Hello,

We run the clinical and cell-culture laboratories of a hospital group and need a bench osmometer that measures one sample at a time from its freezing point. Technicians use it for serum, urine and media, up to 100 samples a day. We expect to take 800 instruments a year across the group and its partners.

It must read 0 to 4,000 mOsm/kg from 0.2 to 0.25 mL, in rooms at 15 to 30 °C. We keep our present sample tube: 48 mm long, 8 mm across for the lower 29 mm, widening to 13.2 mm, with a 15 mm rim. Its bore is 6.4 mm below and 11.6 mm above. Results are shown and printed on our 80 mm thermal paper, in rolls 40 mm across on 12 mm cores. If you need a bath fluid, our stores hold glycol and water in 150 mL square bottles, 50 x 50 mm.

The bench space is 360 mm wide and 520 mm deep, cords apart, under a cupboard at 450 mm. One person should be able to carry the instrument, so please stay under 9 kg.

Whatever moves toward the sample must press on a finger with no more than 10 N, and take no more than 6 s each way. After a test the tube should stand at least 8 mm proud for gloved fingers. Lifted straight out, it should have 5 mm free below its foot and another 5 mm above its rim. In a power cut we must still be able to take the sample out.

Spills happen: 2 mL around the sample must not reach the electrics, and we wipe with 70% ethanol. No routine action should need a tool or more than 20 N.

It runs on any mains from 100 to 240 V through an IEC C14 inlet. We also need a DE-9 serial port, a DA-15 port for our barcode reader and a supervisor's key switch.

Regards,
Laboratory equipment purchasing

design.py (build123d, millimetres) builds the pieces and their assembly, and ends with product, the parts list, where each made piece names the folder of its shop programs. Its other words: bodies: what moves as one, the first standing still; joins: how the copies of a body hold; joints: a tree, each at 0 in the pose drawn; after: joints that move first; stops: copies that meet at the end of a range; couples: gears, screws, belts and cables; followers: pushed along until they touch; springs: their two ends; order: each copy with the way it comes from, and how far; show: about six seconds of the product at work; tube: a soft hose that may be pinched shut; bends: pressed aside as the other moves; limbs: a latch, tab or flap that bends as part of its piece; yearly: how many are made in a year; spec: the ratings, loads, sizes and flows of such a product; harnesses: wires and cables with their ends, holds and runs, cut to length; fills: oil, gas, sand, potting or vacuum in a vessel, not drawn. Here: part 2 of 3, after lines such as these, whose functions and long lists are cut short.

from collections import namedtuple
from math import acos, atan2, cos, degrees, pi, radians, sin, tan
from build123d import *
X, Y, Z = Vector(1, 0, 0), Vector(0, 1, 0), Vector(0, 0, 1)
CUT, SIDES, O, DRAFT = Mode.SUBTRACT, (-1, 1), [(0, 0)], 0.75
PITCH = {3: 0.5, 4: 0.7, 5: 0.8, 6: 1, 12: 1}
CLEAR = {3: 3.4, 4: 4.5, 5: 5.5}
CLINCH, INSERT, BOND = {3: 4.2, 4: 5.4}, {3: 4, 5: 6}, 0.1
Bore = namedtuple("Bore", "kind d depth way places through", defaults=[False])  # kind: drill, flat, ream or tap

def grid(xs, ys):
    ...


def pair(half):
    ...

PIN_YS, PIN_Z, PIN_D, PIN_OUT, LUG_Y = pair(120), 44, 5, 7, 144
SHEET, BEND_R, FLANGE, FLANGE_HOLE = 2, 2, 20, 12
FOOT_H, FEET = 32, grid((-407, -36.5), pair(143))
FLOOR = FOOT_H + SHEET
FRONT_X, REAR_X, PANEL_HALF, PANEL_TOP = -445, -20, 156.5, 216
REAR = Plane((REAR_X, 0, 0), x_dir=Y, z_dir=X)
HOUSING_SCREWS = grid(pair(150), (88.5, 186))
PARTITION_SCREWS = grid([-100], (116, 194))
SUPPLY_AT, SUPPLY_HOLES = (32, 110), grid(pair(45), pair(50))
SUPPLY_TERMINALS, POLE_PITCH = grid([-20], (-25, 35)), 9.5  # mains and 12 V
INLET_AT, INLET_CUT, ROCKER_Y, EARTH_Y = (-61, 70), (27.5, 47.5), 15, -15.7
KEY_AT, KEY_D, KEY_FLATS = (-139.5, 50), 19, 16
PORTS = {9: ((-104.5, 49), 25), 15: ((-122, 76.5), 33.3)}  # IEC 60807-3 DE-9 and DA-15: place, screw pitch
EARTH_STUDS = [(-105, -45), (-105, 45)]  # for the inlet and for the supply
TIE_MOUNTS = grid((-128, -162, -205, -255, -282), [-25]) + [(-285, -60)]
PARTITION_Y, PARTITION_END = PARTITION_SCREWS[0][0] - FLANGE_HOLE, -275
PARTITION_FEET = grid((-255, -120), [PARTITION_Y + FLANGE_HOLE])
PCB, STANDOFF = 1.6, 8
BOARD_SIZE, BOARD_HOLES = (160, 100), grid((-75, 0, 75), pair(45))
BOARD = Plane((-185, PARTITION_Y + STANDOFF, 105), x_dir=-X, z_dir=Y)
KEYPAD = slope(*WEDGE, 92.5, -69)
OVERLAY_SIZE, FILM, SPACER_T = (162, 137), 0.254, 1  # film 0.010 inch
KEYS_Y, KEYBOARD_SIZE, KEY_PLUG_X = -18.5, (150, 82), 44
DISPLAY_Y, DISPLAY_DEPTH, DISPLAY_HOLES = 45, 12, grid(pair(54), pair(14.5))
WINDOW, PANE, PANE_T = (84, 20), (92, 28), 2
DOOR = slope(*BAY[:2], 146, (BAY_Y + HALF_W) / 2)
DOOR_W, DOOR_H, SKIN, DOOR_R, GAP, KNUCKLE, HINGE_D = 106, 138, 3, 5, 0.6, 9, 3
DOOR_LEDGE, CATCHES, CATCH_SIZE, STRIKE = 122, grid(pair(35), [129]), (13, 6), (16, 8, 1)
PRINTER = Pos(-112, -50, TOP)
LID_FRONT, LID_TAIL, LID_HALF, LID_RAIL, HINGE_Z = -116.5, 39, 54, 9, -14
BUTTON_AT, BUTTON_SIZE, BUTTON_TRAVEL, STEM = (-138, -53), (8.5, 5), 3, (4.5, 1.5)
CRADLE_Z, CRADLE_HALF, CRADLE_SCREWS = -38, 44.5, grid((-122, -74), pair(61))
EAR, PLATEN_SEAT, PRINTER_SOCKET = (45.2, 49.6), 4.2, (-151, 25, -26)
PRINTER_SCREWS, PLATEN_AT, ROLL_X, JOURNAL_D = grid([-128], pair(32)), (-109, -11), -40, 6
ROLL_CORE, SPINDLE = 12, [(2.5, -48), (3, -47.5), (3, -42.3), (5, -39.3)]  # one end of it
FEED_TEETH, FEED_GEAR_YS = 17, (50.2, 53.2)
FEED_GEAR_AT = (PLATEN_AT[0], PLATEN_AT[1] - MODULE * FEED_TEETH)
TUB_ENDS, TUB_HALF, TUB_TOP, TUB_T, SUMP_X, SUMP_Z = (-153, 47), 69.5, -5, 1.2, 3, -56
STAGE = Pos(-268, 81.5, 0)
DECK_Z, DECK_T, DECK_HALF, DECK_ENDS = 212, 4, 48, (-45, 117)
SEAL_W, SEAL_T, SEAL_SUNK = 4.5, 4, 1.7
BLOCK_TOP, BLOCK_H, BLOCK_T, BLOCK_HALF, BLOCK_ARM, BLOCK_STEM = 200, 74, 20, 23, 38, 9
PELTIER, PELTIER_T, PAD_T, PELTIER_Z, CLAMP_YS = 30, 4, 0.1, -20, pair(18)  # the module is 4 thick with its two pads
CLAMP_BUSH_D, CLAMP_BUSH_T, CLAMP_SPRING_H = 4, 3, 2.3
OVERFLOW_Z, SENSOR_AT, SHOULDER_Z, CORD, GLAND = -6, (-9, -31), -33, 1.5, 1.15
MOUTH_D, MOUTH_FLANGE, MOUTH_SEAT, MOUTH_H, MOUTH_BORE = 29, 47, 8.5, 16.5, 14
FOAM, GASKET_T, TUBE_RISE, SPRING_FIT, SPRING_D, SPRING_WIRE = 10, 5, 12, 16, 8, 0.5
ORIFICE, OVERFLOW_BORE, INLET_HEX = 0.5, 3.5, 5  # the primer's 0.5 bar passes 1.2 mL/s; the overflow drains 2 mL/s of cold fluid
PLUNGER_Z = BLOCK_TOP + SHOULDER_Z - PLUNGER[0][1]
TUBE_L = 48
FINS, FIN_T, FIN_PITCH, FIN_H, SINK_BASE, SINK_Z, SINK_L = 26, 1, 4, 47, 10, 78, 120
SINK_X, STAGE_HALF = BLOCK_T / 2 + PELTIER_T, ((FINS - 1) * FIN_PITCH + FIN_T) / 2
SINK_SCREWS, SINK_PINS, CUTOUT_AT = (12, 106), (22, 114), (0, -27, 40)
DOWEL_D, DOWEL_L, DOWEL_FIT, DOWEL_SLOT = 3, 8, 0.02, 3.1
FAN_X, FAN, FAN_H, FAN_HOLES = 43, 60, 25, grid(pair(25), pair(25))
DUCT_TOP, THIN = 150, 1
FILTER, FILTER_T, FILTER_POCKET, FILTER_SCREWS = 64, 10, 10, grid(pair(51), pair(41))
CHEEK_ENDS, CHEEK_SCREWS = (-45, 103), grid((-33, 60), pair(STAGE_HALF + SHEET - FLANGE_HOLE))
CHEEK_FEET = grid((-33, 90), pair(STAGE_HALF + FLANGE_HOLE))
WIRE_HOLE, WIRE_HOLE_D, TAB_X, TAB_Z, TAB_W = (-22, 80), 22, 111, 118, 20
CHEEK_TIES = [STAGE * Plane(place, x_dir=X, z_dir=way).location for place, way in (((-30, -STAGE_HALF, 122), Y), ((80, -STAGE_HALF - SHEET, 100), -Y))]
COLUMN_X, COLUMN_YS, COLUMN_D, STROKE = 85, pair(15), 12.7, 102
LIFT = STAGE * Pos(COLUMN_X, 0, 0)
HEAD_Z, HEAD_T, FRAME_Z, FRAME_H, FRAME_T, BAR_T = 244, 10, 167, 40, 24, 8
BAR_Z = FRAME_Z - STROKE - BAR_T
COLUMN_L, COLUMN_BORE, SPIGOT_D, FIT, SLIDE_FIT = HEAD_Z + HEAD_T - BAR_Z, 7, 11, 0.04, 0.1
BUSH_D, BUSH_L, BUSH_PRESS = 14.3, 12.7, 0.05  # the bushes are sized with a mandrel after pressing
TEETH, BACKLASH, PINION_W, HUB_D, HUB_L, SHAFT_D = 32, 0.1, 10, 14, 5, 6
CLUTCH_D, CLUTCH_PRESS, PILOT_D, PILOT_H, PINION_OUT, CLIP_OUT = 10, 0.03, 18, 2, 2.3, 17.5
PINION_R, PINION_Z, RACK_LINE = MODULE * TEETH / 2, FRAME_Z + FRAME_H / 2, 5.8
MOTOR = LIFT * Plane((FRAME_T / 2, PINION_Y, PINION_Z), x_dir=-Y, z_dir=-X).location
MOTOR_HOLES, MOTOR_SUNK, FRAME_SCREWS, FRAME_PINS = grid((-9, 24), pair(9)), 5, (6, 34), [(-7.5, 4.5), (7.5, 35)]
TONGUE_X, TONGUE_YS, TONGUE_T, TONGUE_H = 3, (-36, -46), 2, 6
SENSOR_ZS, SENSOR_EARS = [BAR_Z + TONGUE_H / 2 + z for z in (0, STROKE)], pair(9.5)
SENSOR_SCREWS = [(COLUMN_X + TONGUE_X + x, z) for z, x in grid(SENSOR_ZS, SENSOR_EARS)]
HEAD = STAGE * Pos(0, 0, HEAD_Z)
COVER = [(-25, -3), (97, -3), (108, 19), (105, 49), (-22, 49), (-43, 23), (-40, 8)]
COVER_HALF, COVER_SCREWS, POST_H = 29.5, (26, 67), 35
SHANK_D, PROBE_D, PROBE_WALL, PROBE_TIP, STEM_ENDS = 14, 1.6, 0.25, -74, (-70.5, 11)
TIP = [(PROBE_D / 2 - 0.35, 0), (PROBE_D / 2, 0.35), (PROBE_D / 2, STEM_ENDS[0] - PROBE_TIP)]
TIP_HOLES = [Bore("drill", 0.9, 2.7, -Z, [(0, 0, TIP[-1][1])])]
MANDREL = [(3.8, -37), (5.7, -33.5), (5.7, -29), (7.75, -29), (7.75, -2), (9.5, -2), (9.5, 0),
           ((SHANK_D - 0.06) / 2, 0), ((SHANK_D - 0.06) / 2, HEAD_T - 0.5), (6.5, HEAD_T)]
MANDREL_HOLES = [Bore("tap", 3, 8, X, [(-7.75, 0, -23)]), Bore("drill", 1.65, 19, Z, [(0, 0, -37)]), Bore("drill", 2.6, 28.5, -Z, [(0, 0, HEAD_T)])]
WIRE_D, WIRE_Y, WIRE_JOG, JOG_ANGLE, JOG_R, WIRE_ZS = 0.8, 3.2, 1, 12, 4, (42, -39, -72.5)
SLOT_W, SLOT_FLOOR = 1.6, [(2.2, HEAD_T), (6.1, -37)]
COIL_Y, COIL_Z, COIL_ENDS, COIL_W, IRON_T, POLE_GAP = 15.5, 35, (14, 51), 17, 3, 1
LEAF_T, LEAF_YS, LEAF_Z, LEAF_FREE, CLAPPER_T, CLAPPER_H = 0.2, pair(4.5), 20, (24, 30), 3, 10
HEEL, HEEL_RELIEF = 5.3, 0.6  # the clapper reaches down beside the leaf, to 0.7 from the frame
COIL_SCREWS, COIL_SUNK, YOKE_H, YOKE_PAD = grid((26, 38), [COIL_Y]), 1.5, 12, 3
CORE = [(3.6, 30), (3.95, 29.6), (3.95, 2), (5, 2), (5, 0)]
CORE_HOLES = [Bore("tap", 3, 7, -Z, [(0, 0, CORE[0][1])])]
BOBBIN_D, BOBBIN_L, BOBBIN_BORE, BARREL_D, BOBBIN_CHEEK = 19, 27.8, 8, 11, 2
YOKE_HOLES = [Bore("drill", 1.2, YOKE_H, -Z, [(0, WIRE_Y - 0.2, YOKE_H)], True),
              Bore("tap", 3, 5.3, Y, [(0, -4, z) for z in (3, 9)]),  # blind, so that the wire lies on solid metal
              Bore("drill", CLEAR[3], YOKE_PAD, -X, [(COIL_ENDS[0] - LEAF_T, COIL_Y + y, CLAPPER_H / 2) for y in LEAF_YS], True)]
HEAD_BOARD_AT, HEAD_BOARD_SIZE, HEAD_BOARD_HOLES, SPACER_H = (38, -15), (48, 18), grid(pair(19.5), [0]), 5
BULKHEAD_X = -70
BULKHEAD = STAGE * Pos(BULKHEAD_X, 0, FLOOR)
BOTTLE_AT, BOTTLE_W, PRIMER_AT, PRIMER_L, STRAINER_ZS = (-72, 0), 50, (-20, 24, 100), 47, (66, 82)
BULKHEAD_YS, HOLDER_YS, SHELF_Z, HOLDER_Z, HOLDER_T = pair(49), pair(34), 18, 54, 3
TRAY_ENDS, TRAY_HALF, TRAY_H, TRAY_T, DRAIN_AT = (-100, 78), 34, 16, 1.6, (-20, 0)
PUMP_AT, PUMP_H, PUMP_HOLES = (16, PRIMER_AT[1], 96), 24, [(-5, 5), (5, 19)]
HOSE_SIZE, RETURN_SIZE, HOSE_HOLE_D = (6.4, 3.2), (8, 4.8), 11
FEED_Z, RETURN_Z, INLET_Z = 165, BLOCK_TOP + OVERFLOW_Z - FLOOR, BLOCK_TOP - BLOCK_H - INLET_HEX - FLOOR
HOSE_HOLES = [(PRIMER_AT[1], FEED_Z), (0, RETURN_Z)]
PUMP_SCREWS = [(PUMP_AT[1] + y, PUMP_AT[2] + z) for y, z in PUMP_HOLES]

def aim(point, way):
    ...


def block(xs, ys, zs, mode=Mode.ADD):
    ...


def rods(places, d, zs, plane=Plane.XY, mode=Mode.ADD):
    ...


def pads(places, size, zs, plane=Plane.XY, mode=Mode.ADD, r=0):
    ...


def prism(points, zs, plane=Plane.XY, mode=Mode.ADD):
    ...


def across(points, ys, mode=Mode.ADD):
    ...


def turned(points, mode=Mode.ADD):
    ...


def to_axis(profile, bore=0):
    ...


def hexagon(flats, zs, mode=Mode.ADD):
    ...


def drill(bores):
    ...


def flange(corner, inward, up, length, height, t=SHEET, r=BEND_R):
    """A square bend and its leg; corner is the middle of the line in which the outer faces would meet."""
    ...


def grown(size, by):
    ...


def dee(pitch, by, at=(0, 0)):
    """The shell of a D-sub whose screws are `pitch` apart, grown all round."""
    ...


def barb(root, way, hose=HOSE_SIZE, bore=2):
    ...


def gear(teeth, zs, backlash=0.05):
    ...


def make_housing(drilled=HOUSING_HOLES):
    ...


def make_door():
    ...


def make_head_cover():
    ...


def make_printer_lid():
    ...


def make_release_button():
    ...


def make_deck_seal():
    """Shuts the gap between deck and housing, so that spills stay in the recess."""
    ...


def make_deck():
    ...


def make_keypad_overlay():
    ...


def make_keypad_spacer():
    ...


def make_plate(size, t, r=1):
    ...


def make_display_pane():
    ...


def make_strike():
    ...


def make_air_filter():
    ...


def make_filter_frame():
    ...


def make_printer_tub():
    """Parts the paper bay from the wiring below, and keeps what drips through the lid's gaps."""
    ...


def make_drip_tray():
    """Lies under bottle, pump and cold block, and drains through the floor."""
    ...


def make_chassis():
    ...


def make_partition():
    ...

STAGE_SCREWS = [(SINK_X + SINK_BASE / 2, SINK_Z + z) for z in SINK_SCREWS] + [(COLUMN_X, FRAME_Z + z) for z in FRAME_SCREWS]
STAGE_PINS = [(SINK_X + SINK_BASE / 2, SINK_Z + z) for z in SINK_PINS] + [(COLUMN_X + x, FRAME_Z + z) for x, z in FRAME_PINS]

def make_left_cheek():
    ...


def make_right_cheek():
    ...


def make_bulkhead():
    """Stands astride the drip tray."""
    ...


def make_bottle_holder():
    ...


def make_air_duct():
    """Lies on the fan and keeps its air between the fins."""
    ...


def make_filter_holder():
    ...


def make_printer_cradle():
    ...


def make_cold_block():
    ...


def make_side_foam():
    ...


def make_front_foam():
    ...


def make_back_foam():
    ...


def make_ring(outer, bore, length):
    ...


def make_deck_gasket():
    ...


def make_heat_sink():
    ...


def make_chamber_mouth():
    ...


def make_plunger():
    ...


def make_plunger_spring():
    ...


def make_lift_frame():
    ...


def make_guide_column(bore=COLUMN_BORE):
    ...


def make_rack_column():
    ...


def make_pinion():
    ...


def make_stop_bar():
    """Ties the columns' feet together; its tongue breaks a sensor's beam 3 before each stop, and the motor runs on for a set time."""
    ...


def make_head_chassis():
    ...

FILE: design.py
def make_mandrel():
    with BuildPart() as p:
        turned(to_axis(MANDREL))
        across(SLOT_FLOOR + [(-10, z) for _, z in SLOT_FLOOR[::-1]], (WIRE_Y - SLOT_W / 2, WIRE_Y + SLOT_W / 2), CUT)
        drill(MANDREL_HOLES)
    return p.part


def make_probe_stem():
    return make_ring(PROBE_D, PROBE_D - 2 * PROBE_WALL, STEM_ENDS[1] - STEM_ENDS[0])


def make_probe_tip():
    """Closes the stem round the bead."""
    with BuildPart() as p:
        turned(to_axis(TIP))
        drill(TIP_HOLES)
    return p.part


def make_stir_wire():
    top, jog, tip = WIRE_ZS
    with BuildPart() as p:
        with BuildLine(Plane.YZ):
            FilletPolyline((0, top), (0, jog), (-WIRE_JOG, jog - WIRE_JOG / tan(radians(JOG_ANGLE))), (-WIRE_JOG, tip), radius=JOG_R)
        with BuildSketch(Plane.XY.offset(top)):
            Circle(WIRE_D / 2)
        sweep()
    return p.part


COIL_FRAME_TAPS = [Bore("tap", 3, IRON_T, Z, [(x, 0, HEAD_T) for x, _ in COIL_SCREWS], True),
                   Bore("tap", 3, IRON_T, X, [(COIL_ENDS[0], y, LEAF_Z) for y in LEAF_YS], True)]
CLAPPER_TAPS = [Bore("tap", 3, CLAPPER_T, Z, [(y, 0, 0) for y in LEAF_YS], True)]


def make_coil_frame():
    """Carries core and leaf, and returns the flux to the clapper."""
    front, back = COIL_ENDS
    with BuildPart() as p:
        block((front + 2 * IRON_T, back - 2 * IRON_T), pair(COIL_W / 2), (HEAD_T, HEAD_T + IRON_T))
        flange((front, 0, HEAD_T), X, Z, COIL_W, LEAF_FREE[0] - HEAD_T, IRON_T, IRON_T)
        flange((back, 0, HEAD_T), -X, Z, COIL_W, COIL_Z + 7 - HEAD_T, IRON_T, IRON_T)
        rods([(0, COIL_Z)], CLEAR[3], (back - IRON_T, back), Plane.YZ, CUT)
        drill(COIL_FRAME_TAPS)
    return p.part


def make_yoke_spring():
    with BuildPart() as p:
        pads([(0, (LEAF_Z + COIL_Z + 1) / 2)], (COIL_W, COIL_Z - LEAF_Z + 9), (0, LEAF_T), r=1)
        rods(grid(LEAF_YS, (LEAF_Z, COIL_Z)), CLEAR[3], (0, LEAF_T), mode=CUT)
    return p.part


def make_clapper():
    with BuildPart() as p:
        pads([(0, -HEEL / 2)], (COIL_W, CLAPPER_H + HEEL), (0, CLAPPER_T), r=1)
        block(pair(COIL_W), (-CLAPPER_H / 2 - HEEL, -CLAPPER_H / 2), (0, HEEL_RELIEF), CUT)
        drill(CLAPPER_TAPS)
    return p.part


def make_yoke():
    back, end = COIL_ENDS[0] - LEAF_T, COIL_Y + COIL_W / 2
    with BuildPart() as p:
        prism([(-4, -4, 1), (back, -4, 1), (back, end), (back - YOKE_PAD, end), (back - YOKE_PAD, WIRE_Y + 2, 3), (-4, WIRE_Y + 2, 1)], (0, YOKE_H))
        drill(YOKE_HOLES)
    return p.part


def make_coil_core():
    with BuildPart() as p:
        turned(to_axis(CORE))
        drill(CORE_HOLES)
    return p.part


def make_bobbin():
    with BuildPart() as p:
        rods(O, BARREL_D, (0, BOBBIN_L))
        for z in (0, BOBBIN_L - BOBBIN_CHEEK):
            rods(O, BOBBIN_D, (z, z + BOBBIN_CHEEK))
        rods(O, BOBBIN_BORE, (0, BOBBIN_L), mode=CUT)
    return p.part


def make_coil():
    return make_ring(BOBBIN_D - 1, BARREL_D, BOBBIN_L - 2 * BOBBIN_CHEEK)


# ---- Boards

def make_board(size, holes):
    with BuildPart() as p:
        pads(O, size, (0, PCB))
        if holes:
            rods(holes, 3.2, (0, PCB), mode=CUT)
    return p.part


def make_control_board():
    return make_board(BOARD_SIZE, BOARD_HOLES)


def make_head_board():
    return make_board(HEAD_BOARD_SIZE, HEAD_BOARD_HOLES)


def make_key_board():
    return make_board(KEYBOARD_SIZE, [])


# ---- Bought parts

def cross_recess(d, top):
    for size in ((0.9 * d, 0.22 * d), (0.22 * d, 0.9 * d)):
        pads(O, size, (top - 0.45 * d, top), mode=CUT)


def make_screw(d, length):
    head, high = {3: (5.6, 2.4), 4: (8, 3.1), 5: (9.5, 3.7)}[d]
    with BuildPart() as p:
        turned(to_axis([(d / 2, -length), (d / 2, 0), (head / 2, 0), (head / 2, high, 0.6 * high)]))
        cross_recess(d, high)
    return p.part


def make_sunk_screw():
    with BuildPart() as p:
        turned(to_axis([(1.5, -8), (1.5, -1.86), (3.36, 0)]))
        hexagon(2, (-1.3, 0), CUT)
    return p.part


def make_set_screw(length, dog=0):
    point = [(1, -length), (1, dog - length), (1.5, dog - length)] if dog else [(1.15, -length), (1.5, 0.35 - length)]
    with BuildPart() as p:
        turned(to_axis([*point, (1.5, 0)]))
        hexagon(1.5, (-1.5, 0), CUT)
    return p.part


def make_toothed_washer():
    with BuildPart() as p:
        add(make_ring(8, 4.3, 0.8))
        with PolarLocations(4, 10):
            Box(2, 0.8, 2, mode=CUT)
    return p.part


def make_clip():
    with BuildPart() as p:
        add(make_ring(11, 5, 0.7))
        block((0, 6), pair(2.05), (0, 0.7), CUT)
    return p.part


def make_block_bush():
    with BuildPart() as p:
        turned(to_axis([(CLAMP_BUSH_D / 2, -10), (CLAMP_BUSH_D / 2, 0), (4, 0), (4, CLAMP_BUSH_T)], 3.1))
    return p.part


def make_clinch_nut(d):
    body, high = {3: (6.3, 1.5), 4: (7.9, 2)}[d]
    with BuildPart() as p:
        turned(to_axis([(CLINCH[d] / 2, -0.9), (CLINCH[d] / 2, 0), (body / 2, 0), (body / 2, high)], d))
    return p.part


def make_nut(flats, d, high):
    with BuildPart() as p:
        hexagon(flats, (0, high))
        rods(O, d, (0, high), mode=CUT)
    return p.part


def make_pin(d, length):
    with BuildPart() as p:
        rods(O, d, (0, length))
        chamfer(p.edges().filter_by(GeomType.CIRCLE), d / 10)
    return p.part


def make_door_pin():
    """Its ridges bite into the knuckle, and its end stands out inside for pliers."""
    with BuildPart() as p:
        add(make_pin(HINGE_D, 20))
        rods(O, HINGE_D + 0.1, (0.5, 10))  # the ridges
    return p.part


def make_hex_post(flats, length, stud, socket=3):
    with BuildPart() as p:
        hexagon(flats, (0, length))
        rods(O, 3, (-stud, 0))
        rods(O, socket, (max(length - 7, 0.5), length), mode=CUT)
    return p.part


def make_blind_standoff():
    with BuildPart() as p:
        hexagon(6.4, (0, 0.2))
        rods(O, CLINCH[4], (-10, 0))
        rods(O, 3, (-10, -3), mode=CUT)
    return p.part


def make_collar(d, bore, lip=0):
    """A grommet or snap bushing whose rim lies on z = 0."""
    r = d / 2
    with BuildPart() as p:
        turned(to_axis([(r, -6), *([(r + lip, -SHEET), (r, -SHEET)] if lip else []), (r, 0), (r + 1.3, 0), (r + 1.3, 1.5)], bore))
    return p.part


def make_o_ring(bore):
    with BuildPart() as p:
        Torus((bore + CORD) / 2, CORD / 2)
    return p.part


def make_foot():
    with BuildPart() as p:
        turned([(5, 0), (11, 0, 4), (12.7, FOOT_H), (2.2, FOOT_H), (2.2, FOOT_H - 7), (5, FOOT_H - 7)])
    return p.part


def make_mains_module():
    with BuildPart() as p:
        pads(O, (31.5, 51), (0, 3), r=2.5)
        pads(O, grown(INLET_CUT, -0.2), (-30, 0), r=1)
        for s in SIDES:
            across([(s * 13, -SHEET), (s * 14.2, -SHEET), (s * 13, -9)], pair(6))  # snap legs
        prism([(-12.2, -5.5), (-12.2, -17), (-7.5, -22), (7.5, -22), (12.2, -17), (12.2, -5.5)], (-14, 3), mode=CUT)  # IEC 60320 C14
        pads(grid(pair(7), [-11.7]), (2, 4), (-14, -2))
        pads([(0, EARTH_Y)], (2, 4), (-14, 1))
        pads(O, (25, 9.5), (1, 3), mode=CUT)
        pads(O, (20, 8.5), (1, 3))  # fuse drawer
        pads([(0, ROCKER_Y)], (20, 14), (-5, 3), mode=CUT)
        pads(grid(pair(6), [ROCKER_Y]) + [(0, EARTH_Y)], (4.8, 0.8), (-37, -30))  # tabs
    return p.part


def make_rocker():
    with BuildPart() as p:
        across([(-8, -2), (8, -2), (8, 5.5), (0, 3), (-8, 2.5)], pair(6))
        rods(O, 2, pair(7), Plane.XZ)
    return p.part


def make_key_switch():
    with BuildPart() as p:
        rods(O, KEY_D, (-28, 0))
        pads(O, (KEY_FLATS, 30), (-28, 0), mode=Mode.INTERSECT)
        turned(to_axis([(11, 0), (11, 1.5), (8, 4)]))
        rods(O, 12.1, (-12, 4), mode=CUT)
    return p.part


def make_key_plug():
    with BuildPart() as p:
        rods(O, 12, (-12, 4.5))
        pads(O, (1.6, 8), (-10, 4.5), mode=CUT)
    return p.part


def make_key():
    with BuildPart() as p:
        prism([(-3.9, -10), (2, -10), (3.9, -7), (2.4, -5), (3.9, -3), (2.4, -1), (3.9, 1), (3.9, 10), (-3.9, 10)], pair(0.75), Plane.YZ)
        rods([(0, 14)], 18, pair(0.75), Plane.YZ)
        rods([(0, 19)], 4, pair(0.75), Plane.YZ, CUT)
    return p.part


def make_port(ways):
    pitch, top = PORTS[ways][1], (ways + 1) // 2
    contacts = [((i - (n - 1) / 2) * 2.77, y) for n, y in ((top, 1.42), (top - 1, -1.42)) for i in range(n)]
    with BuildPart() as p:
        pads(O, (pitch + 5.8, 12.5), (-3, 0), r=1)
        prism(dee(pitch, 0), (-9, 0))
        prism(dee(pitch, 0 if ways == 9 else -0.7), (0, 6))  # DE-9 shell 16.9 x 8.4 inside, DA-15 nose 24.7 x 7.8
        rods(grid(pair(pitch / 2), [0]), 3, (-3, 0), mode=CUT)
        if ways == 9:
            prism(dee(pitch, -0.4), (0.5, 6), mode=CUT)
        rods(contacts, 1, (0.5, 6), mode=Mode.ADD if ways == 9 else CUT)
    return p.part


def make_supply():
    with BuildPart() as p:
        pads(O, (100, 112), (-2, 0), r=2)
        pads(O, (80, 112), (-36, -2), r=2)
        pads(SUPPLY_TERMINALS, (30, 11), (-44, -36))
        rods(SUPPLY_HOLES, 3.8, (-2, 0), mode=CUT)
    return p.part


def make_fan():
    with BuildPart() as p:
        pads(O, (FAN, FAN), (0, FAN_H), r=4)
        rods(O, FAN - 3, (0, FAN_H), mode=CUT)
        rods(FAN_HOLES, 4.5, (0, FAN_H), mode=CUT)
        rods(O, 26, (2, FAN_H))
        for size in ((FAN, 3), (3, FAN)):
            pads(O, size, (FAN_H - 3, FAN_H))
    return p.part


def make_gearmotor():
    with BuildPart() as p:
        pads([(8, 0)], (46, 32), (-25, 0), r=3)
        rods([(0, -12.5)], 24.4, (31, 62), Plane.YZ)
        rods(MOTOR_HOLES, 3, (-8, 0), mode=CUT)
        rods(O, PILOT_D - 0.03, (0, PILOT_H))
        rods(O, SHAFT_D + 0.05, (-12, PILOT_H), mode=CUT)
        rods(O, 16.5, (-16.1, -11.9), mode=CUT)
    return p.part


def make_motor_shaft():
    with BuildPart() as p:
        rods(O, SHAFT_D, (-12, CLIP_OUT + 2.5))
        rods(O, 16, (-16, -12))  # its wheel in the gear case
        add(Pos(0, 0, CLIP_OUT) * make_ring(SHAFT_D + 1, 5, 0.75), mode=CUT)
    return p.part


def make_end_sensor():
    with BuildPart() as p:
        pads(O, (25.4, 6.4), (0, 3), r=3)
        pads(grid(pair(4.5), [0]), (4, 6.4), (3, 11))
        rods(grid(SENSOR_EARS, [0]), CLEAR[3], (0, 3), mode=CUT)
    return p.part


def make_cut_out():
    with BuildPart() as p:
        block(pair(5), (-13, 3.5), (0, 1.5))
        block(pair(5), (-13, -3.5), (1.5, 4.5))
        rods(O, 3.6, (0, 1.5), mode=CUT)
    return p.part


def make_thermistor():
    """The glass bead and its sleeved leads, which run up the stem."""
    with BuildPart() as p:
        turned(to_axis([(0.4, PROBE_TIP + 0.65, 0.35), (0.4, STEM_ENDS[0] + 1), (0.5, STEM_ENDS[0] + 1), (0.5, STEM_ENDS[1] + 1)]))
    return p.part


def make_sample_tube():
    with BuildPart() as p:
        turned([(0, 0), (4, 0, 2.5), (4, 29), (6.6, 39), (6.6, TUBE_L - 1), (7.5, TUBE_L - 1), (7.5, TUBE_L), (5.8, TUBE_L),
                (5.8, 39), (3.2, 29), (3.2, 0.6, 2.5), (0, 0.6)])
    return p.part


def make_overflow_fitting():
    with BuildPart() as p:
        hexagon(9, (0, 4))
        rods(O, 6, (-5, 0))
        rods(O, OVERFLOW_BORE, (-5, 4), mode=CUT)
        barb((0, 0, 4), Z, RETURN_SIZE, OVERFLOW_BORE)
    return p.part


def make_inlet_fitting():
    with BuildPart() as p:
        hexagon(18, (-INLET_HEX, 0))
        rods(O, 15.8, (-GLAND, 0), mode=CUT)
        rods(O, 12, (-GLAND, PLUNGER_Z - SPRING_FIT - BLOCK_TOP + BLOCK_H))
        rods(O, 3, (1 - INLET_HEX, 10), mode=CUT)
        rods(O, ORIFICE, (-INLET_HEX, 0), mode=CUT)
        barb((0, 0, -INLET_HEX), -Z)
    return p.part


def make_pump():
    back = SHEET - PUMP_AT[0]
    with BuildPart() as p:
        pads(O, (-2 * back, 20), (0, PUMP_H), r=2)
        rods([(0, PUMP_H / 2)], 20, (10, 38), Plane.XZ)
        rods(PUMP_HOLES, 3, (back, back + 8), Plane.YZ, CUT)
        rods(O, 2, (0, PUMP_H), mode=CUT)  # its valves let the primer's flow through
        barb((0, 0, 0), -Z)
        barb((0, 0, PUMP_H), Z)
    return p.part


def make_primer():
    with BuildPart() as p:
        half = [(1, 0), (9, 0), (9, 7), (11, 11)], [(9.5, 12), (7, 7), (1, 7)]
        turned(half[0] + [(r, PRIMER_L - z) for r, z in half[0][::-1] + half[1][::-1]] + half[1])
        barb((0, 0, 0), -Z)
        barb((0, 0, PRIMER_L), Z)
    return p.part


def make_fluid_filter():
    low, high = STRAINER_ZS
    with BuildPart() as p:
        turned([(1, low), (6, low), (6, high), (1, high), (1, high - 2), (5, high - 2), (5, low + 2), (1, low + 2)])
        barb((0, 0, low), -Z)
        barb((0, 0, high), Z)
    return p.part


def make_hose(*points, size=HOSE_SIZE):
    with BuildPart() as p:
        with BuildLine():
            FilletPolyline(*points, radius=1.5 * size[0]) if len(points) > 2 else Line(*points)
        with BuildSketch(Plane(points[0], z_dir=Vector(points[1]) - points[0])):
            Circle(size[0] / 2)
            Circle(size[1] / 2, mode=CUT)
        sweep()
    return p.part


def make_bottle():
    with BuildPart() as p:
        for wall, mode in ((0, Mode.ADD), (1, CUT)):
            with BuildPart(mode=mode) as body:
                pads(O, (BOTTLE_W - 2 * wall, BOTTLE_W - 2 * wall), (wall, 78 - wall), r=9 - wall)
                fillet(body.edges().group_by(Axis.Z)[-1], 7 - wall)
                rods(O, 34 - 2 * wall, (70, 92))
    return p.part


def make_catch():
    x = CATCH_SIZE[0] / 2
    with BuildPart() as p:
        pads(O, grown(CATCH_SIZE, 4), (0, 1), r=1)
        pads(O, CATCH_SIZE, (-9, 0))
        for s in SIDES:
            across([(s * (x - 0.5), -DOOR_R), (s * (x + 0.8), -DOOR_R), (s * (x - 0.5), -9)], pair(2))  # snap legs
    return p.part


def make_display():
    with BuildPart() as p:
        pads(O, (116, 37), (-PCB, 0))
        pads(O, (94, 25), (0, 7.5))
        pads([(30, 0)], (8, 4.5), (-PCB - 6, -PCB))
        rods(DISPLAY_HOLES, 3.5, (-PCB, 0), mode=CUT)
    return p.part


def make_printer():
    x, z = PLATEN_AT
    foot = CRADLE_Z + SHEET
    with BuildPart() as p:
        block((-146, -100), pair(44.5), (foot, -5))
        block((x - 4.3, -100), pair(41), (z - 5, -5), CUT)  # paper way
        block((x - 2.3, x + 2.3), pair(45), (z - 2, -5), CUT)  # seats of the platen
        block((-146, -100), (44.5, EAR[1]), (foot, z - 5))  # gear case
        rods([FEED_GEAR_AT], 3.05, (-EAR[1], -42), Plane.XZ, CUT)
        block((-121, -119.5), pair(44.5), (-5, 0))
        prism([(-121, 44), (-121, -44)] + [(-118.5 - n % 2, n) for n in range(-44, 45)], (0, 0.5))  # toothed tear edge
        pads([PRINTER_SOCKET[1:]], (12.5, 6), (PRINTER_SOCKET[0], -146), Plane.YZ)
        pads([BUTTON_AT], (14, 18), (foot, -6 - BUTTON_TRAVEL))
        pads([BUTTON_AT], grown(STEM, 0.2), (-22 - BUTTON_TRAVEL, 0), mode=CUT)
        rods(PRINTER_SCREWS, 3, (foot, foot + 8), mode=CUT)
    return p.part


def make_printer_gear():
    with BuildPart() as p:
        rods(O, 3, (42, FEED_GEAR_YS[0]))
        gear(FEED_TEETH, FEED_GEAR_YS)
    return p.part


def make_platen():
    with BuildPart() as p:
        rods(O, 8, pair(40))
        rods(O, 3, (-EAR[1], FEED_GEAR_YS[1]))
        block((1, 2), pair(2), FEED_GEAR_YS, CUT)  # flat for the gear
    return p.part


def make_platen_gear():
    with BuildPart() as p:
        gear(FEED_TEETH, FEED_GEAR_YS)
        add(make_platen(), mode=CUT)
    return p.part


def make_paper_spindle():
    with BuildPart() as p:
        turned(to_axis(SPINDLE + [(r, -z) for r, z in SPINDLE[::-1]]))
    return p.part


def make_tie_mount():
    with BuildPart() as p:
        pads(O, (13, 13), (0, 1.2), r=1)
        pads(O, (7, 4), (1.2, 4))
        pads(O, (3.5, 4), (1.2, 2.8), mode=CUT)
    return p.part


# ---- Places of what repeats

BLOCK = STAGE * Pos(0, 0, BLOCK_TOP)
CLAMPS = [BLOCK * aim((-BLOCK_T / 2, y, PELTIER_Z), -X) for y in CLAMP_YS]
FAN_AT = STAGE * Pos(FAN_X, 0, 0)
SINK = STAGE * Pos(SINK_X, 0, SINK_Z)
SUPPLY = REAR.location * Pos(*SUPPLY_AT)
DISPLAY = KEYPAD.location * Pos(0, DISPLAY_Y, -DISPLAY_DEPTH)
HEAD_BOARD = HEAD * Pos(*HEAD_BOARD_AT, HEAD_T + SPACER_H)
FACING, FLIP = Plane.YZ.location, Rot(180, 0, 0)
FLOOR_SCREWS = [Pos(p) for p in PARTITION_FEET] + [STAGE * Pos(p) for p in CHEEK_FEET + grid([BULKHEAD_X + FLANGE_HOLE], BULKHEAD_YS)]


def on(frame, places, z=0, turn=Location()):
    frame = frame.location if isinstance(frame, Plane) else frame
    return [frame * Pos(x, y, z) * turn for x, y in places]


def coil_axis(x):
    return HEAD * Pos(x, COIL_Y, COIL_Z) * FACING


if __name__ == "__main__":
    m3x4, m3x6, m3x8, m3x12, m3x25, m3x35 = (make_screw(3, n) for n in (4, 6, 8, 12, 25, 35))
    m4x8, m4x12, m5x12, sunk = make_screw(4, 8), make_screw(4, 12), make_screw(5, 12), make_sunk_screw()
    grub4, grub6, nut3, nut4 = make_set_screw(4), make_set_screw(6), make_clinch_nut(3), make_clinch_nut(4)
    washer3, washer4, washer5 = make_ring(7, 3.2, 0.5), make_ring(9, 4.3, 0.8), make_ring(10, 5.3, 1)
    standoff, insert3, insert5 = make_ring(CLINCH[3], 3, STANDOFF), make_ring(INSERT[3], 3, -6), make_ring(INSERT[5], 5, -8)
    foot, side_foam, end_sensor = make_foot(), make_side_foam(), make_end_sensor()
    (px, py, pz), (ux, _, uz), neck = PRIMER_AT, PUMP_AT, BOTTLE_AT[0] + 3
    leaf_x, pole_x, spigot = COIL_ENDS[0] - LEAF_T, COIL_ENDS[0] + CLAPPER_T + POLE_GAP, (SPIGOT_D - FIT) / 2
    assembly = Compound(children=[
        Location() * make_chassis(),  # Chassis-1
        *[Pos(p) * foot for p in FEET],  # Foot
        *[p * nut4 for p in on(Pos(), FEET, FLOOR)],  # Foot nut
        *[p * m4x12 for p in on(Pos(), FEET, FOOT_H - 7, FLIP)],  # Foot screw
        REAR.location * Pos(INLET_AT) * make_mains_module(),  # Mains module-1
        REAR.location * Pos(INLET_AT) * Pos(0, ROCKER_Y, 1) * make_rocker(),  # Mains rocker-1
        REAR.location * Pos(KEY_AT) * make_key_switch(),  # Key switch-1
        REAR.location * Pos(KEY_AT) * make_key_plug(),  # Key cylinder-1
        REAR.location * Pos(KEY_AT) * make_key(),  # Supervisor key-1
        REAR.location * Pos(*KEY_AT, -SHEET - 3) * make_nut(22, KEY_D, 3),  # Key switch nut-1
        REAR.location * Pos(*PORTS[9][0], -SHEET) * make_port(9),  # Serial port-1
        REAR.location * Pos(*PORTS[15][0], -SHEET) * make_port(15),  # Barcode port-1

        *[REAR.location * Pos(y + a, z) * make_hex_post(4.75, 4, 6, 2.85) for (y, z), pitch in PORTS.values() for a in pair(pitch / 2)],  # Jack screw
        *[p * make_blind_standoff() for p in on(SUPPLY, SUPPLY_HOLES)],  # Supply standoff
        SUPPLY * Pos(0, 0, -10) * make_supply(),  # Power supply-1
        *[p * m3x6 for p in on(SUPPLY, SUPPLY_HOLES, -12, FLIP)],  # Supply screw
        *[p * make_pin(4, 12) for p in on(Pos(), EARTH_STUDS, FOOT_H)],  # Earth stud
        *[p * make_toothed_washer() for p in on(Pos(), EARTH_STUDS, FLOOR)],  # Earth washer
        *[p * make_nut(7, 4, 5) for p in on(Pos(), EARTH_STUDS, FLOOR + 0.8)],  # Earth nut
        *[p * make_tie_mount() for p in on(Pos(), TIE_MOUNTS, FLOOR, Rot(0, 0, 90)) + CHEEK_TIES],  # Tie mount
        Pos(0, PARTITION_Y, 0) * make_partition(),  # Partition-1
        *[p * nut4 for p in on(REAR, PARTITION_SCREWS, -2 * SHEET, FLIP)],  # Partition nut
        *[p * washer4 for p in on(REAR, PARTITION_SCREWS)],  # Partition washer
        *[p * m4x8 for p in on(REAR, PARTITION_SCREWS, 0.8)],  # Partition screw
        *[p * Pos(0, 0, FLOOR + SHEET) * nut4 for p in FLOOR_SCREWS],  # Floor nut
        *[p * Pos(0, 0, FOOT_H) * FLIP * m4x8 for p in FLOOR_SCREWS],  # Floor screw
        *[p * standoff for p in on(BOARD, BOARD_HOLES, -STANDOFF)],  # Board standoff
        BOARD.location * make_control_board(),  # Control board-1
        *[p * m3x6 for p in on(BOARD, BOARD_HOLES, PCB)],  # Board screw
        *[p * standoff for p in on(FAN_AT, FAN_HOLES, FOOT_H)],  # Fan standoff
        FAN_AT * Pos(0, 0, FLOOR) * make_fan(),  # Fan-1
        FAN_AT * make_air_duct(),  # Air duct-1
        *[p * m3x25 for p in on(FAN_AT, FAN_HOLES, FLOOR + FAN_H + THIN)],  # Fan screw
        FAN_AT * Pos(0, 0, FOOT_H) * make_filter_holder(),  # Filter holder-1
        FAN_AT * Pos(0, 0, FOOT_H - FILTER_POCKET) * make_air_filter(),  # Air filter-1
        FAN_AT * Pos(0, 0, FOOT_H - FILTER_POCKET) * make_filter_frame(),  # Filter frame-1
        *[p * nut3 for p in on(FAN_AT, FILTER_SCREWS, FLOOR)],  # Filter nut
        *[p * m3x6 for p in on(FAN_AT, FILTER_SCREWS, FOOT_H - 1, FLIP)],  # Filter screw

        STAGE * make_right_cheek(),  # Right cheek-1
        STAGE * make_left_cheek(),  # Left cheek-1
        STAGE * aim((WIRE_HOLE[0], -STAGE_HALF - SHEET, WIRE_HOLE[1]), -Y) * make_collar(WIRE_HOLE_D - 0.2, 18, 0.7),  # Wire bushing-1
        *[STAGE * aim((x, s * (STAGE_HALF + SHEET), z), s * Y) * m4x8 for s in SIDES for x, z in STAGE_SCREWS],  # Cheek screw
        *[STAGE * aim((x, s * (STAGE_HALF + SHEET + 0.5), z), -s * Y) * make_pin(DOWEL_D, DOWEL_L) for s in SIDES for x, z in STAGE_PINS],  # Stage dowel
        SINK * make_heat_sink(),  # Heat sink-1
        SINK * Plane(CUTOUT_AT, x_dir=-Y, z_dir=-X).location * make_cut_out(),  # Thermal cut-out-1
        SINK * aim(CUTOUT_AT, -X) * Pos(0, 0, 1.5) * m3x6,  # Cut-out screw-1
        BLOCK * Pos(BLOCK_T / 2 + PAD_T, 0, PELTIER_Z) * FACING * make_plate((PELTIER, PELTIER), PELTIER_T - 2 * PAD_T, 0),  # Peltier module-1
        *[BLOCK * Pos(x, 0, PELTIER_Z) * FACING * make_plate((PELTIER, PELTIER), PAD_T, 0) for x in (BLOCK_T / 2, SINK_X - PAD_T)],  # Thermal pad
        BLOCK * make_cold_block(),  # Cold block-1
        *[p * make_block_bush() for p in CLAMPS],  # Block bush
        *[p * Pos(0, 0, CLAMP_BUSH_T) * make_ring(8, 3.2, CLAMP_SPRING_H) for p in CLAMPS],  # Block washer
        *[p * Pos(0, 0, CLAMP_BUSH_T + CLAMP_SPRING_H) * m3x35 for p in CLAMPS],  # Block screw
        BLOCK * aim((2, *SENSOR_AT), -X) * make_pin(3, 22),  # Block thermistor-1
        BLOCK * Pos(BLOCK_T / 2, 0, 0) * FACING * make_back_foam(),  # Back foam-1
        *[BLOCK * Rot(0, 0, a) * Pos(x, 0, 0) * FACING * side_foam for a, x in grid((0, 180), (-FOAM, 0))],  # Side foam
        *[BLOCK * Pos(-BLOCK_T / 2 - n * GASKET_T, 0, 0) * FACING * make_front_foam() for n in (1, 2)],  # Front foam
        BLOCK * Pos(0, 0, -GLAND / 2) * make_o_ring(14),  # Mouth O-ring-1
        BLOCK * make_chamber_mouth(),  # Chamber mouth-1
        *[p * m3x12 for p in on(BLOCK, grid([0], CLAMP_YS), MOUTH_SEAT - 3)],  # Mouth screw
        BLOCK * Pos(0, 0, MOUTH_SEAT) * make_deck_gasket(),  # Deck gasket-1
        STAGE * Pos(0, 0, PLUNGER_Z) * make_plunger(),  # Plunger-1
        STAGE * Pos(0, 0, PLUNGER_Z - SPRING_FIT) * make_plunger_spring(),  # Plunger spring-1
        BLOCK * Pos(0, 0, SHOULDER_Z) * make_sample_tube(),  # Sample tube-1
        BLOCK * Pos(0, 0, -BLOCK_H) * make_inlet_fitting(),  # Inlet fitting-1
        BLOCK * Pos(0, 0, -BLOCK_H - GLAND / 2) * make_o_ring(12),  # Inlet O-ring-1
        BLOCK * aim((-BLOCK_T / 2, 0, OVERFLOW_Z), -X) * make_overflow_fitting(),  # Overflow fitting-1
        STAGE * Pos(0, 0, DECK_Z) * make_deck(),  # Deck-1
        STAGE * Pos(0, 0, DECK_Z + DECK_T - SEAL_SUNK) * make_deck_seal(),  # Deck seal-1
        *[p * nut3 for p in on(STAGE, CHEEK_SCREWS, DECK_Z - SHEET, FLIP)],  # Deck nut
        *[p * sunk for p in on(STAGE, CHEEK_SCREWS, DECK_Z + DECK_T)],  # Deck screw

        BULKHEAD * make_bulkhead(),  # Bulkhead-1
        BULKHEAD * Pos(0, 0, SHELF_Z) * make_bottle_holder(),  # Bottle holder-1
        *[BULKHEAD * aim((SHEET, y, HOLDER_Z), X) * nut4 for y in HOLDER_YS],  # Holder nut
        *[BULKHEAD * aim((-HOLDER_T, y, HOLDER_Z), -X) * m4x8 for y in HOLDER_YS],  # Holder screw
        *[BULKHEAD * aim((0, y, z), -X) * make_collar(HOSE_HOLE_D - 0.2, RETURN_SIZE[0], 0.7) for y, z in HOSE_HOLES],  # Hose bushing
        BULKHEAD * make_drip_tray(),  # Drip tray-1
        BULKHEAD * Pos(*BOTTLE_AT, TRAY_T) * make_bottle(),  # Fluid bottle-1
        BULKHEAD * Pos(PRIMER_AT) * make_primer(),  # Primer pump-1
        BULKHEAD * Pos(px, py, 0) * make_fluid_filter(),  # Fluid filter-1
        BULKHEAD * Pos(PUMP_AT) * make_pump(),  # Fluid pump-1
        *[BULKHEAD * aim((0, y, z), -X) * m3x8 for y, z in PUMP_SCREWS],  # Pump screw
        BULKHEAD * make_hose((px, py, STRAINER_ZS[0]), (px, py, 45), (-40, 7, 45), (-40, 7, 106), (neck, 7, 106), (neck, 7, 6)),  # Suction hose-1
        BULKHEAD * make_hose((px, py, STRAINER_ZS[1]), PRIMER_AT),  # Filter hose-1
        BULKHEAD * make_hose((px, py, pz + PRIMER_L), (px, py, FEED_Z), (ux, py, FEED_Z), (ux, py, uz + PUMP_H)),  # Primer hose-1
        BULKHEAD * make_hose(PUMP_AT, (ux, py, 65), (-BULKHEAD_X, 0, 65), (-BULKHEAD_X, 0, INLET_Z)),  # Feed hose-1
        BULKHEAD * make_hose((-BULKHEAD_X - 14, 0, RETURN_Z), (-7, 0, RETURN_Z), (neck, -6, 112), (neck, -6, 80), size=RETURN_SIZE),  # Return hose-1

        LIFT * Pos(0, 0, FRAME_Z) * make_lift_frame(),  # Lift frame-1
        *[LIFT * Pos(0, y, FRAME_Z + z) * make_ring(BUSH_D + BUSH_PRESS, COLUMN_D, BUSH_L) for z, y in grid((0.5, FRAME_H - BUSH_L), COLUMN_YS)],  # Column bush
        LIFT * Pos(0, COLUMN_YS[0], BAR_Z) * make_guide_column(),  # Guide column-1
        LIFT * Pos(0, COLUMN_YS[1], BAR_Z) * make_rack_column(),  # Rack column-1
        *[LIFT * aim((0, COLUMN_YS[0], z), way) * make_collar(COLUMN_BORE + 0.2, 2.8) for z, way in ((BAR_Z, -Z), (BAR_Z + COLUMN_L, Z))],  # Cable grommet
        LIFT * Pos(0, 0, BAR_Z) * make_stop_bar(),  # Stop bar-1
        *[LIFT * aim((spigot + 4, y, z), X) * grub4 for z, y in grid((BAR_Z + BAR_T / 2, HEAD_Z + HEAD_T / 2), COLUMN_YS)],  # Column set screw with thread lock
        MOTOR * make_gearmotor(),  # Gearmotor-1
        MOTOR * make_motor_shaft(),  # Gearmotor shaft-1
        MOTOR * Pos(0, 0, PINION_OUT) * make_pinion(),  # Pinion-1
        MOTOR * Pos(0, 0, PINION_OUT) * make_ring(CLUTCH_D, SHAFT_D, HUB_L + PINION_W),  # Roller clutch-1
        MOTOR * Pos(0, 0, CLIP_OUT) * make_clip(),  # Pinion clip-1
        *[p * m3x25 for p in on(MOTOR, MOTOR_HOLES, FRAME_T - MOTOR_SUNK)],  # Motor screw
        *[LIFT * Pos(TONGUE_X, -STAGE_HALF, z) * Rot(-90, 0, 0) * end_sensor for z in SENSOR_ZS],  # End sensor
        *[STAGE * aim((x, -STAGE_HALF - SHEET, z), -Y) * nut3 for x, z in SENSOR_SCREWS],  # Sensor nut
        *[STAGE * aim((x, 3 - STAGE_HALF, z), Y) * m3x8 for x, z in SENSOR_SCREWS],  # Sensor screw

        HEAD * make_head_chassis(),  # Head chassis-1
        HEAD * make_mandrel(),  # Mandrel-1
        *[HEAD * aim(way * (MANDREL[-2][0] + 6) + Z * HEAD_T / 2, way) * grub6 for way in (-X, -Y)],  # Mandrel set screw
        HEAD * Pos(0, 0, STEM_ENDS[0]) * make_probe_stem(),  # Probe stem-1
        HEAD * Pos(0, 0, PROBE_TIP) * make_probe_tip(),  # Probe tip-1
        HEAD * make_thermistor(),  # Probe thermistor-1
        HEAD * aim((-PROBE_D / 2 - 6, 0, MANDREL_HOLES[0].places[0][2]), -X) * grub6,  # Probe set screw-1
        HEAD * Pos(0, COIL_Y, 0) * make_coil_frame(),  # Coil frame-1
        *[p * m3x12 for p in on(HEAD, COIL_SCREWS, COIL_SUNK, FLIP)],  # Coil frame screw with thread lock
        coil_axis(pole_x) * make_coil_core(),  # Coil core-1
        coil_axis(pole_x + CORE[2][1]) * make_bobbin(),  # Bobbin-1
        coil_axis(pole_x + CORE[2][1] + BOBBIN_CHEEK) * make_coil(),  # Coil-1
        coil_axis(COIL_ENDS[1]) * m3x8,  # Core screw with thread lock-1
        HEAD * Pos(leaf_x, COIL_Y, 0) * FACING * make_yoke_spring(),  # Yoke spring-1
        *[HEAD * aim((leaf_x, COIL_Y + y, LEAF_Z), -X) * washer3 for y in LEAF_YS],  # Leaf washer
        *[HEAD * aim((leaf_x - 0.5, COIL_Y + y, LEAF_Z), -X) * m3x4 for y in LEAF_YS],  # Leaf screw with thread lock
        coil_axis(COIL_ENDS[0]) * make_clapper(),  # Clapper-1
        HEAD * Pos(0, 0, LEAF_FREE[1]) * make_yoke(),  # Yoke-1
        *[HEAD * aim((leaf_x - YOKE_PAD, COIL_Y + y, COIL_Z), -X) * m3x6 for y in LEAF_YS],  # Yoke screw with thread lock
        HEAD * Pos(0, WIRE_Y, 0) * make_stir_wire(),  # Stir wire-1
        *[HEAD * aim((0, WIRE_Y - WIRE_D / 2 - 6, LEAF_FREE[1] + z), -Y) * make_set_screw(6, 1.75) for _, _, z in YOKE_HOLES[1].places],  # Wire set screw with thread lock
        *[p * make_ring(6, 3.2, SPACER_H) for p in on(HEAD_BOARD, HEAD_BOARD_HOLES, -SPACER_H)],  # Board spacer
        HEAD_BOARD * make_head_board(),  # Head board-1
        *[p * m3x12 for p in on(HEAD_BOARD, HEAD_BOARD_HOLES, PCB)],  # Head board screw
        *[HEAD * Pos(x, 0, HEAD_T) * make_hex_post(5.5, POST_H, 6) for x in COVER_SCREWS],  # Cover post
        HEAD * make_head_cover(),  # Head cover-1
        *[HEAD * Pos(x, 0, COVER[3][1]) * sunk for x in COVER_SCREWS],  # Cover screw

        Location() * make_housing(),  # Housing-1
        *[aim((FRONT_X + PIN_OUT - 17, y, PIN_Z), X) * make_pin(PIN_D, 16) for y in PIN_YS],  # Housing pin
        *[p * insert5 for p in on(REAR, HOUSING_SCREWS, -SHEET)],  # Housing insert
        *[p * washer5 for p in on(REAR, HOUSING_SCREWS)],  # Housing washer
        *[p * m5x12 for p in on(REAR, HOUSING_SCREWS, 1)],  # Housing screw
        KEYPAD.location * Pos(0, KEYS_Y, -FILM - SPACER_T - PCB) * make_key_board(),  # Key board-1
        KEYPAD.location * Pos(0, KEYS_Y, -FILM - SPACER_T) * make_keypad_spacer(),  # Keypad spacer-1
        KEYPAD.location * Pos(0, 0, -FILM) * make_keypad_overlay(),  # Keypad overlay-1
        KEYPAD.location * Pos(0, DISPLAY_Y, -FILM - PANE_T) * make_display_pane(),  # Display pane-1
        DISPLAY * make_display(),  # Display-1
        *[p * insert3 for p in on(DISPLAY, DISPLAY_HOLES, 0, FLIP)],  # Display insert
        *[p * m3x6 for p in on(DISPLAY, DISPLAY_HOLES, -PCB, FLIP)],  # Display screw
        DOOR.location * make_door(),  # Door-1
        *[DOOR.location * aim((s * (DOOR_W / 2 - KNUCKLE - 4), 0, -DOOR_R), s * X) * make_door_pin() for s in SIDES],  # Door pin
        *[p * make_catch() for p in on(DOOR, CATCHES, -DOOR_R)],  # Magnetic catch
        *[p * make_strike() for p in on(DOOR, CATCHES, -SKIN - STRIKE[2])],  # Strike

        PRINTER * Pos(0, 0, CRADLE_Z) * make_printer_cradle(),  # Printer cradle-1
        *[p * insert3 for p in on(PRINTER, CRADLE_SCREWS, CRADLE_Z + SHEET, FLIP)],  # Cradle insert
        PRINTER * make_printer_tub(),  # Printer tub-1
        *[p * m3x8 for p in on(PRINTER, CRADLE_SCREWS, CRADLE_Z - TUB_T, FLIP)],  # Cradle screw
        PRINTER * make_printer(),  # Printer-1
        *[p * m3x8 for p in on(PRINTER, PRINTER_SCREWS, CRADLE_Z, FLIP)],  # Printer screw
        PRINTER * Pos(*BUTTON_AT, -22) * make_plate(STEM, 22, 0),  # Printer release-1
        PRINTER * Pos(BUTTON_AT) * make_release_button(),  # Release button-1
        PRINTER * make_printer_lid(),  # Printer lid-1
        *[PRINTER * aim((0, s * EAR[1], HINGE_Z), -s * Y) * make_pin(PIN_D, 10) for s in SIDES],  # Lid pin
        PRINTER * aim((PLATEN_AT[0], 0, PLATEN_AT[1]), Y) * make_platen(),  # Platen-1
        PRINTER * aim((PLATEN_AT[0], 0, PLATEN_AT[1]), Y) * make_platen_gear(),  # Platen gear-1
        *[PRINTER * aim((PLATEN_AT[0], s * EAR[1], PLATEN_AT[1]), -s * Y) * make_ring(4, 3.05, 9.4) for s in SIDES],  # Platen bush
        PRINTER * aim((FEED_GEAR_AT[0], 0, FEED_GEAR_AT[1]), Y) * make_printer_gear(),  # Printer gear-1
        PRINTER * aim((ROLL_X, 0, HINGE_Z), Y) * make_paper_spindle(),  # Paper spindle-1
        PRINTER * aim((ROLL_X, -40, HINGE_Z + SPINDLE[-1][0] - ROLL_CORE / 2), Y) * make_ring(40, ROLL_CORE, 80),  # Paper roll-1
    ])


# ---- The product

def at(frame, *point):
    frame = frame.location if isinstance(frame, Plane) else frame
    return (frame * Pos(*point)).position


def each(name, numbers):
    return [f"{name}-{n}" for n in (range(1, numbers + 1) if isinstance(numbers, int) else numbers)]


def made(material, finish, *names, **more):
    return {n: {"folder": n.lower().replace(" ", "_"), "material": material, "finish": finish, **more} for n in names}


def standard(size, *names, **more):
    return {n: {"bought": size, **more} for n in names}


def unit(what, finish, material, grams, **more):
    return {"bought": what, "finish": finish, "material": material, "grams": grams, **more}


def threads(male, d, zs, places=O):
    return [{"male": male, "d": d, "pitch": PITCH.get(d, 1), "from": [*p, zs[0]], "to": [*p, zs[1]]} for p in places]


def joined(how, base, *copies):
    return [[c, base, how] for c in copies]


def put(copies, *moves, **more):
    step = {"put": [copies] if isinstance(copies, str) else copies, **more}
    return {**step, "path": list(moves)} if moves else step


def group(name, *steps):
    return {"group": name, "steps": list(steps)}


def joint(name, kind, base, place, axis, span, **more):
    return {"name": name, "type": kind, "on": base, "moves": name, "at": place, "axis": axis, **({"range": span} if span else {}), **more}


PAINT, BLACK = "#dddccb paint", "black plastic"
MAINS = "snap-in IEC C14 inlet module 250 V with two-pole rocker switch 5 N and two fuses T2A 5x20"
LOCK = "key switch 19 mm, two positions at 90 degrees, detent 100 N mm"
DRIVE = "worm gearmotor 12 V 3 W, 25 rpm, 300 N mm, self-locking, plain hardened shaft 6"
THERMAL = "thermal printer mechanism 80 mm with serial controller, 12 V 15 W, sprung platen release 5 N"
ROLLER = "platen roller 8 x 80 of the printer mechanism, with gear and two bushes"
TURNS = degrees(STROKE / PINION_R)
KEY_OUT, DOOR_OUT = KEYPAD.z_dir, DOOR.z_dir

pieces = {
    **made("cast polyurethane", PAINT, "Housing", "Deck", "Head cover", "Release button"),  # a UL 94 V-0 grade
    **made("ABS V0", "#dddccb plastic", "Printer lid", "Door"),
    **made("ABS V0", BLACK, "Printer tub", "Drip tray", "Filter frame"),
    **made("aluminium 5052-H32", "aluminium", "Chassis", "Partition", "Left cheek", "Right cheek", "Bulkhead", "Printer cradle", "Air duct", "Filter holder"),
    **made("aluminium 6061-T6", "aluminium", "Cold block", "Lift frame", "Stop bar", "Head chassis", "Yoke"),
    **made("aluminium 6063-T6", "aluminium", "Heat sink"),
    **made("stainless steel 303", "stainless steel", "Rack column"),
    **made("stainless steel 304", "stainless steel", "Guide column", "Plunger spring"),
    **made("stainless steel 316", "stainless steel", "Probe stem", "Probe tip"),
    **made("stainless steel 430", "stainless steel", "Strike"),
    **made("stainless spring steel 301", "stainless steel", "Stir wire", "Yoke spring", flexible=True),
    **made("steel DC01", "zinc steel", "Coil frame", "Clapper"),
    **made("free-cutting steel 11SMnPb30", "zinc steel", "Coil core"),
    **made("brass C360", "brass", "Pinion"),
    **made("acetal (POM)", BLACK, "Mandrel", "Chamber mouth", "Plunger", "Paper spindle"),
    **made("PA6", "white plastic", "Bobbin"),
    **made("copper winding", "copper", "Coil"),
    **made("foam", "dark grey foam", "Front foam", "Side foam", "Back foam", "Deck gasket", "Deck seal", "Air filter"),  # the filter is open-cell, the rest closed-cell
    **made("PC", "clear", "Display pane"),
    **made("PET", "clear", "Bottle holder"),
    **made("PET", "#2f5596 plastic", "Keypad overlay"),
    **made("PET", "white plastic", "Keypad spacer"),
    **made("FR4", "green", "Control board", "Key board", "Head board"),
    **standard("ISO7045 M3x4", "Leaf screw with thread lock"),
    **standard("ISO7045 M3x6", "Supply screw", "Board screw", "Filter screw", "Cut-out screw", "Yoke screw with thread lock", "Display screw"),
    **standard("ISO7045 M3x8", "Sensor screw", "Core screw with thread lock", "Cradle screw", "Printer screw", "Pump screw"),
    **standard("ISO7045 M3x12", "Mouth screw", "Coil frame screw with thread lock", "Head board screw"),
    **standard("ISO7045 M3x25", "Fan screw", "Motor screw"),
    **standard("ISO7045 M3x35", "Block screw"),
    **standard("ISO7045 M4x8", "Partition screw", "Floor screw", "Cheek screw", "Holder screw"),
    **standard("ISO7045 M4x12", "Foot screw"),
    **standard("ISO7045 M5x12", "Housing screw"),
    **standard("ISO10642 M3x8", "Deck screw", "Cover screw", finish="zinc steel"),
    **standard("ISO4026 M3x4", "Column set screw with thread lock"),
    **standard("ISO4026 M3x6", "Mandrel set screw", "Probe set screw"),
    **standard("CLINCH M3", "Filter nut", "Deck nut", "Sensor nut"),
    **standard("CLINCH M4", "Foot nut", "Partition nut", "Floor nut", "Holder nut"),
    **standard("STANDOFF M3x8", "Board standoff", "Fan standoff"),
    **standard("STUD M4x12", "Earth stud"),
    **standard("ISO10511 M4", "Earth nut"),
    **standard("ISO7089 M3", "Leaf washer"),
    **standard("ISO7089 M4", "Partition washer"),
    **standard("ISO7089 M5", "Housing washer"),
    **standard("DIN6799 5", "Pinion clip"),
    # The inserts are knurled and set in epoxy, as polyurethane doesn't melt; they have the sizes of heat-set ones
    **standard("INSERT M3x6", "Display insert", "Cradle insert"),
    **standard("INSERT M5x8", "Housing insert"),
    **standard("ISO2338 5x16", "Housing pin"),
    **standard("ISO2338 3x8", "Stage dowel"),
    **standard("ISO2338 5x10", "Lid pin"),
    "Mouth O-ring": {"bought": "ORING 14x1.5", "material": "rubber EPDM"},
    "Inlet O-ring": {"bought": "ORING 12x1.5", "material": "rubber EPDM"},
    "Door pin": unit("half-length grooved pin ISO 8745 3 x 20", "steel", "steel", 1),
    "Earth washer": unit("toothed lock washer DIN 6797 A 4.3", "zinc steel", "steel", 0.2),
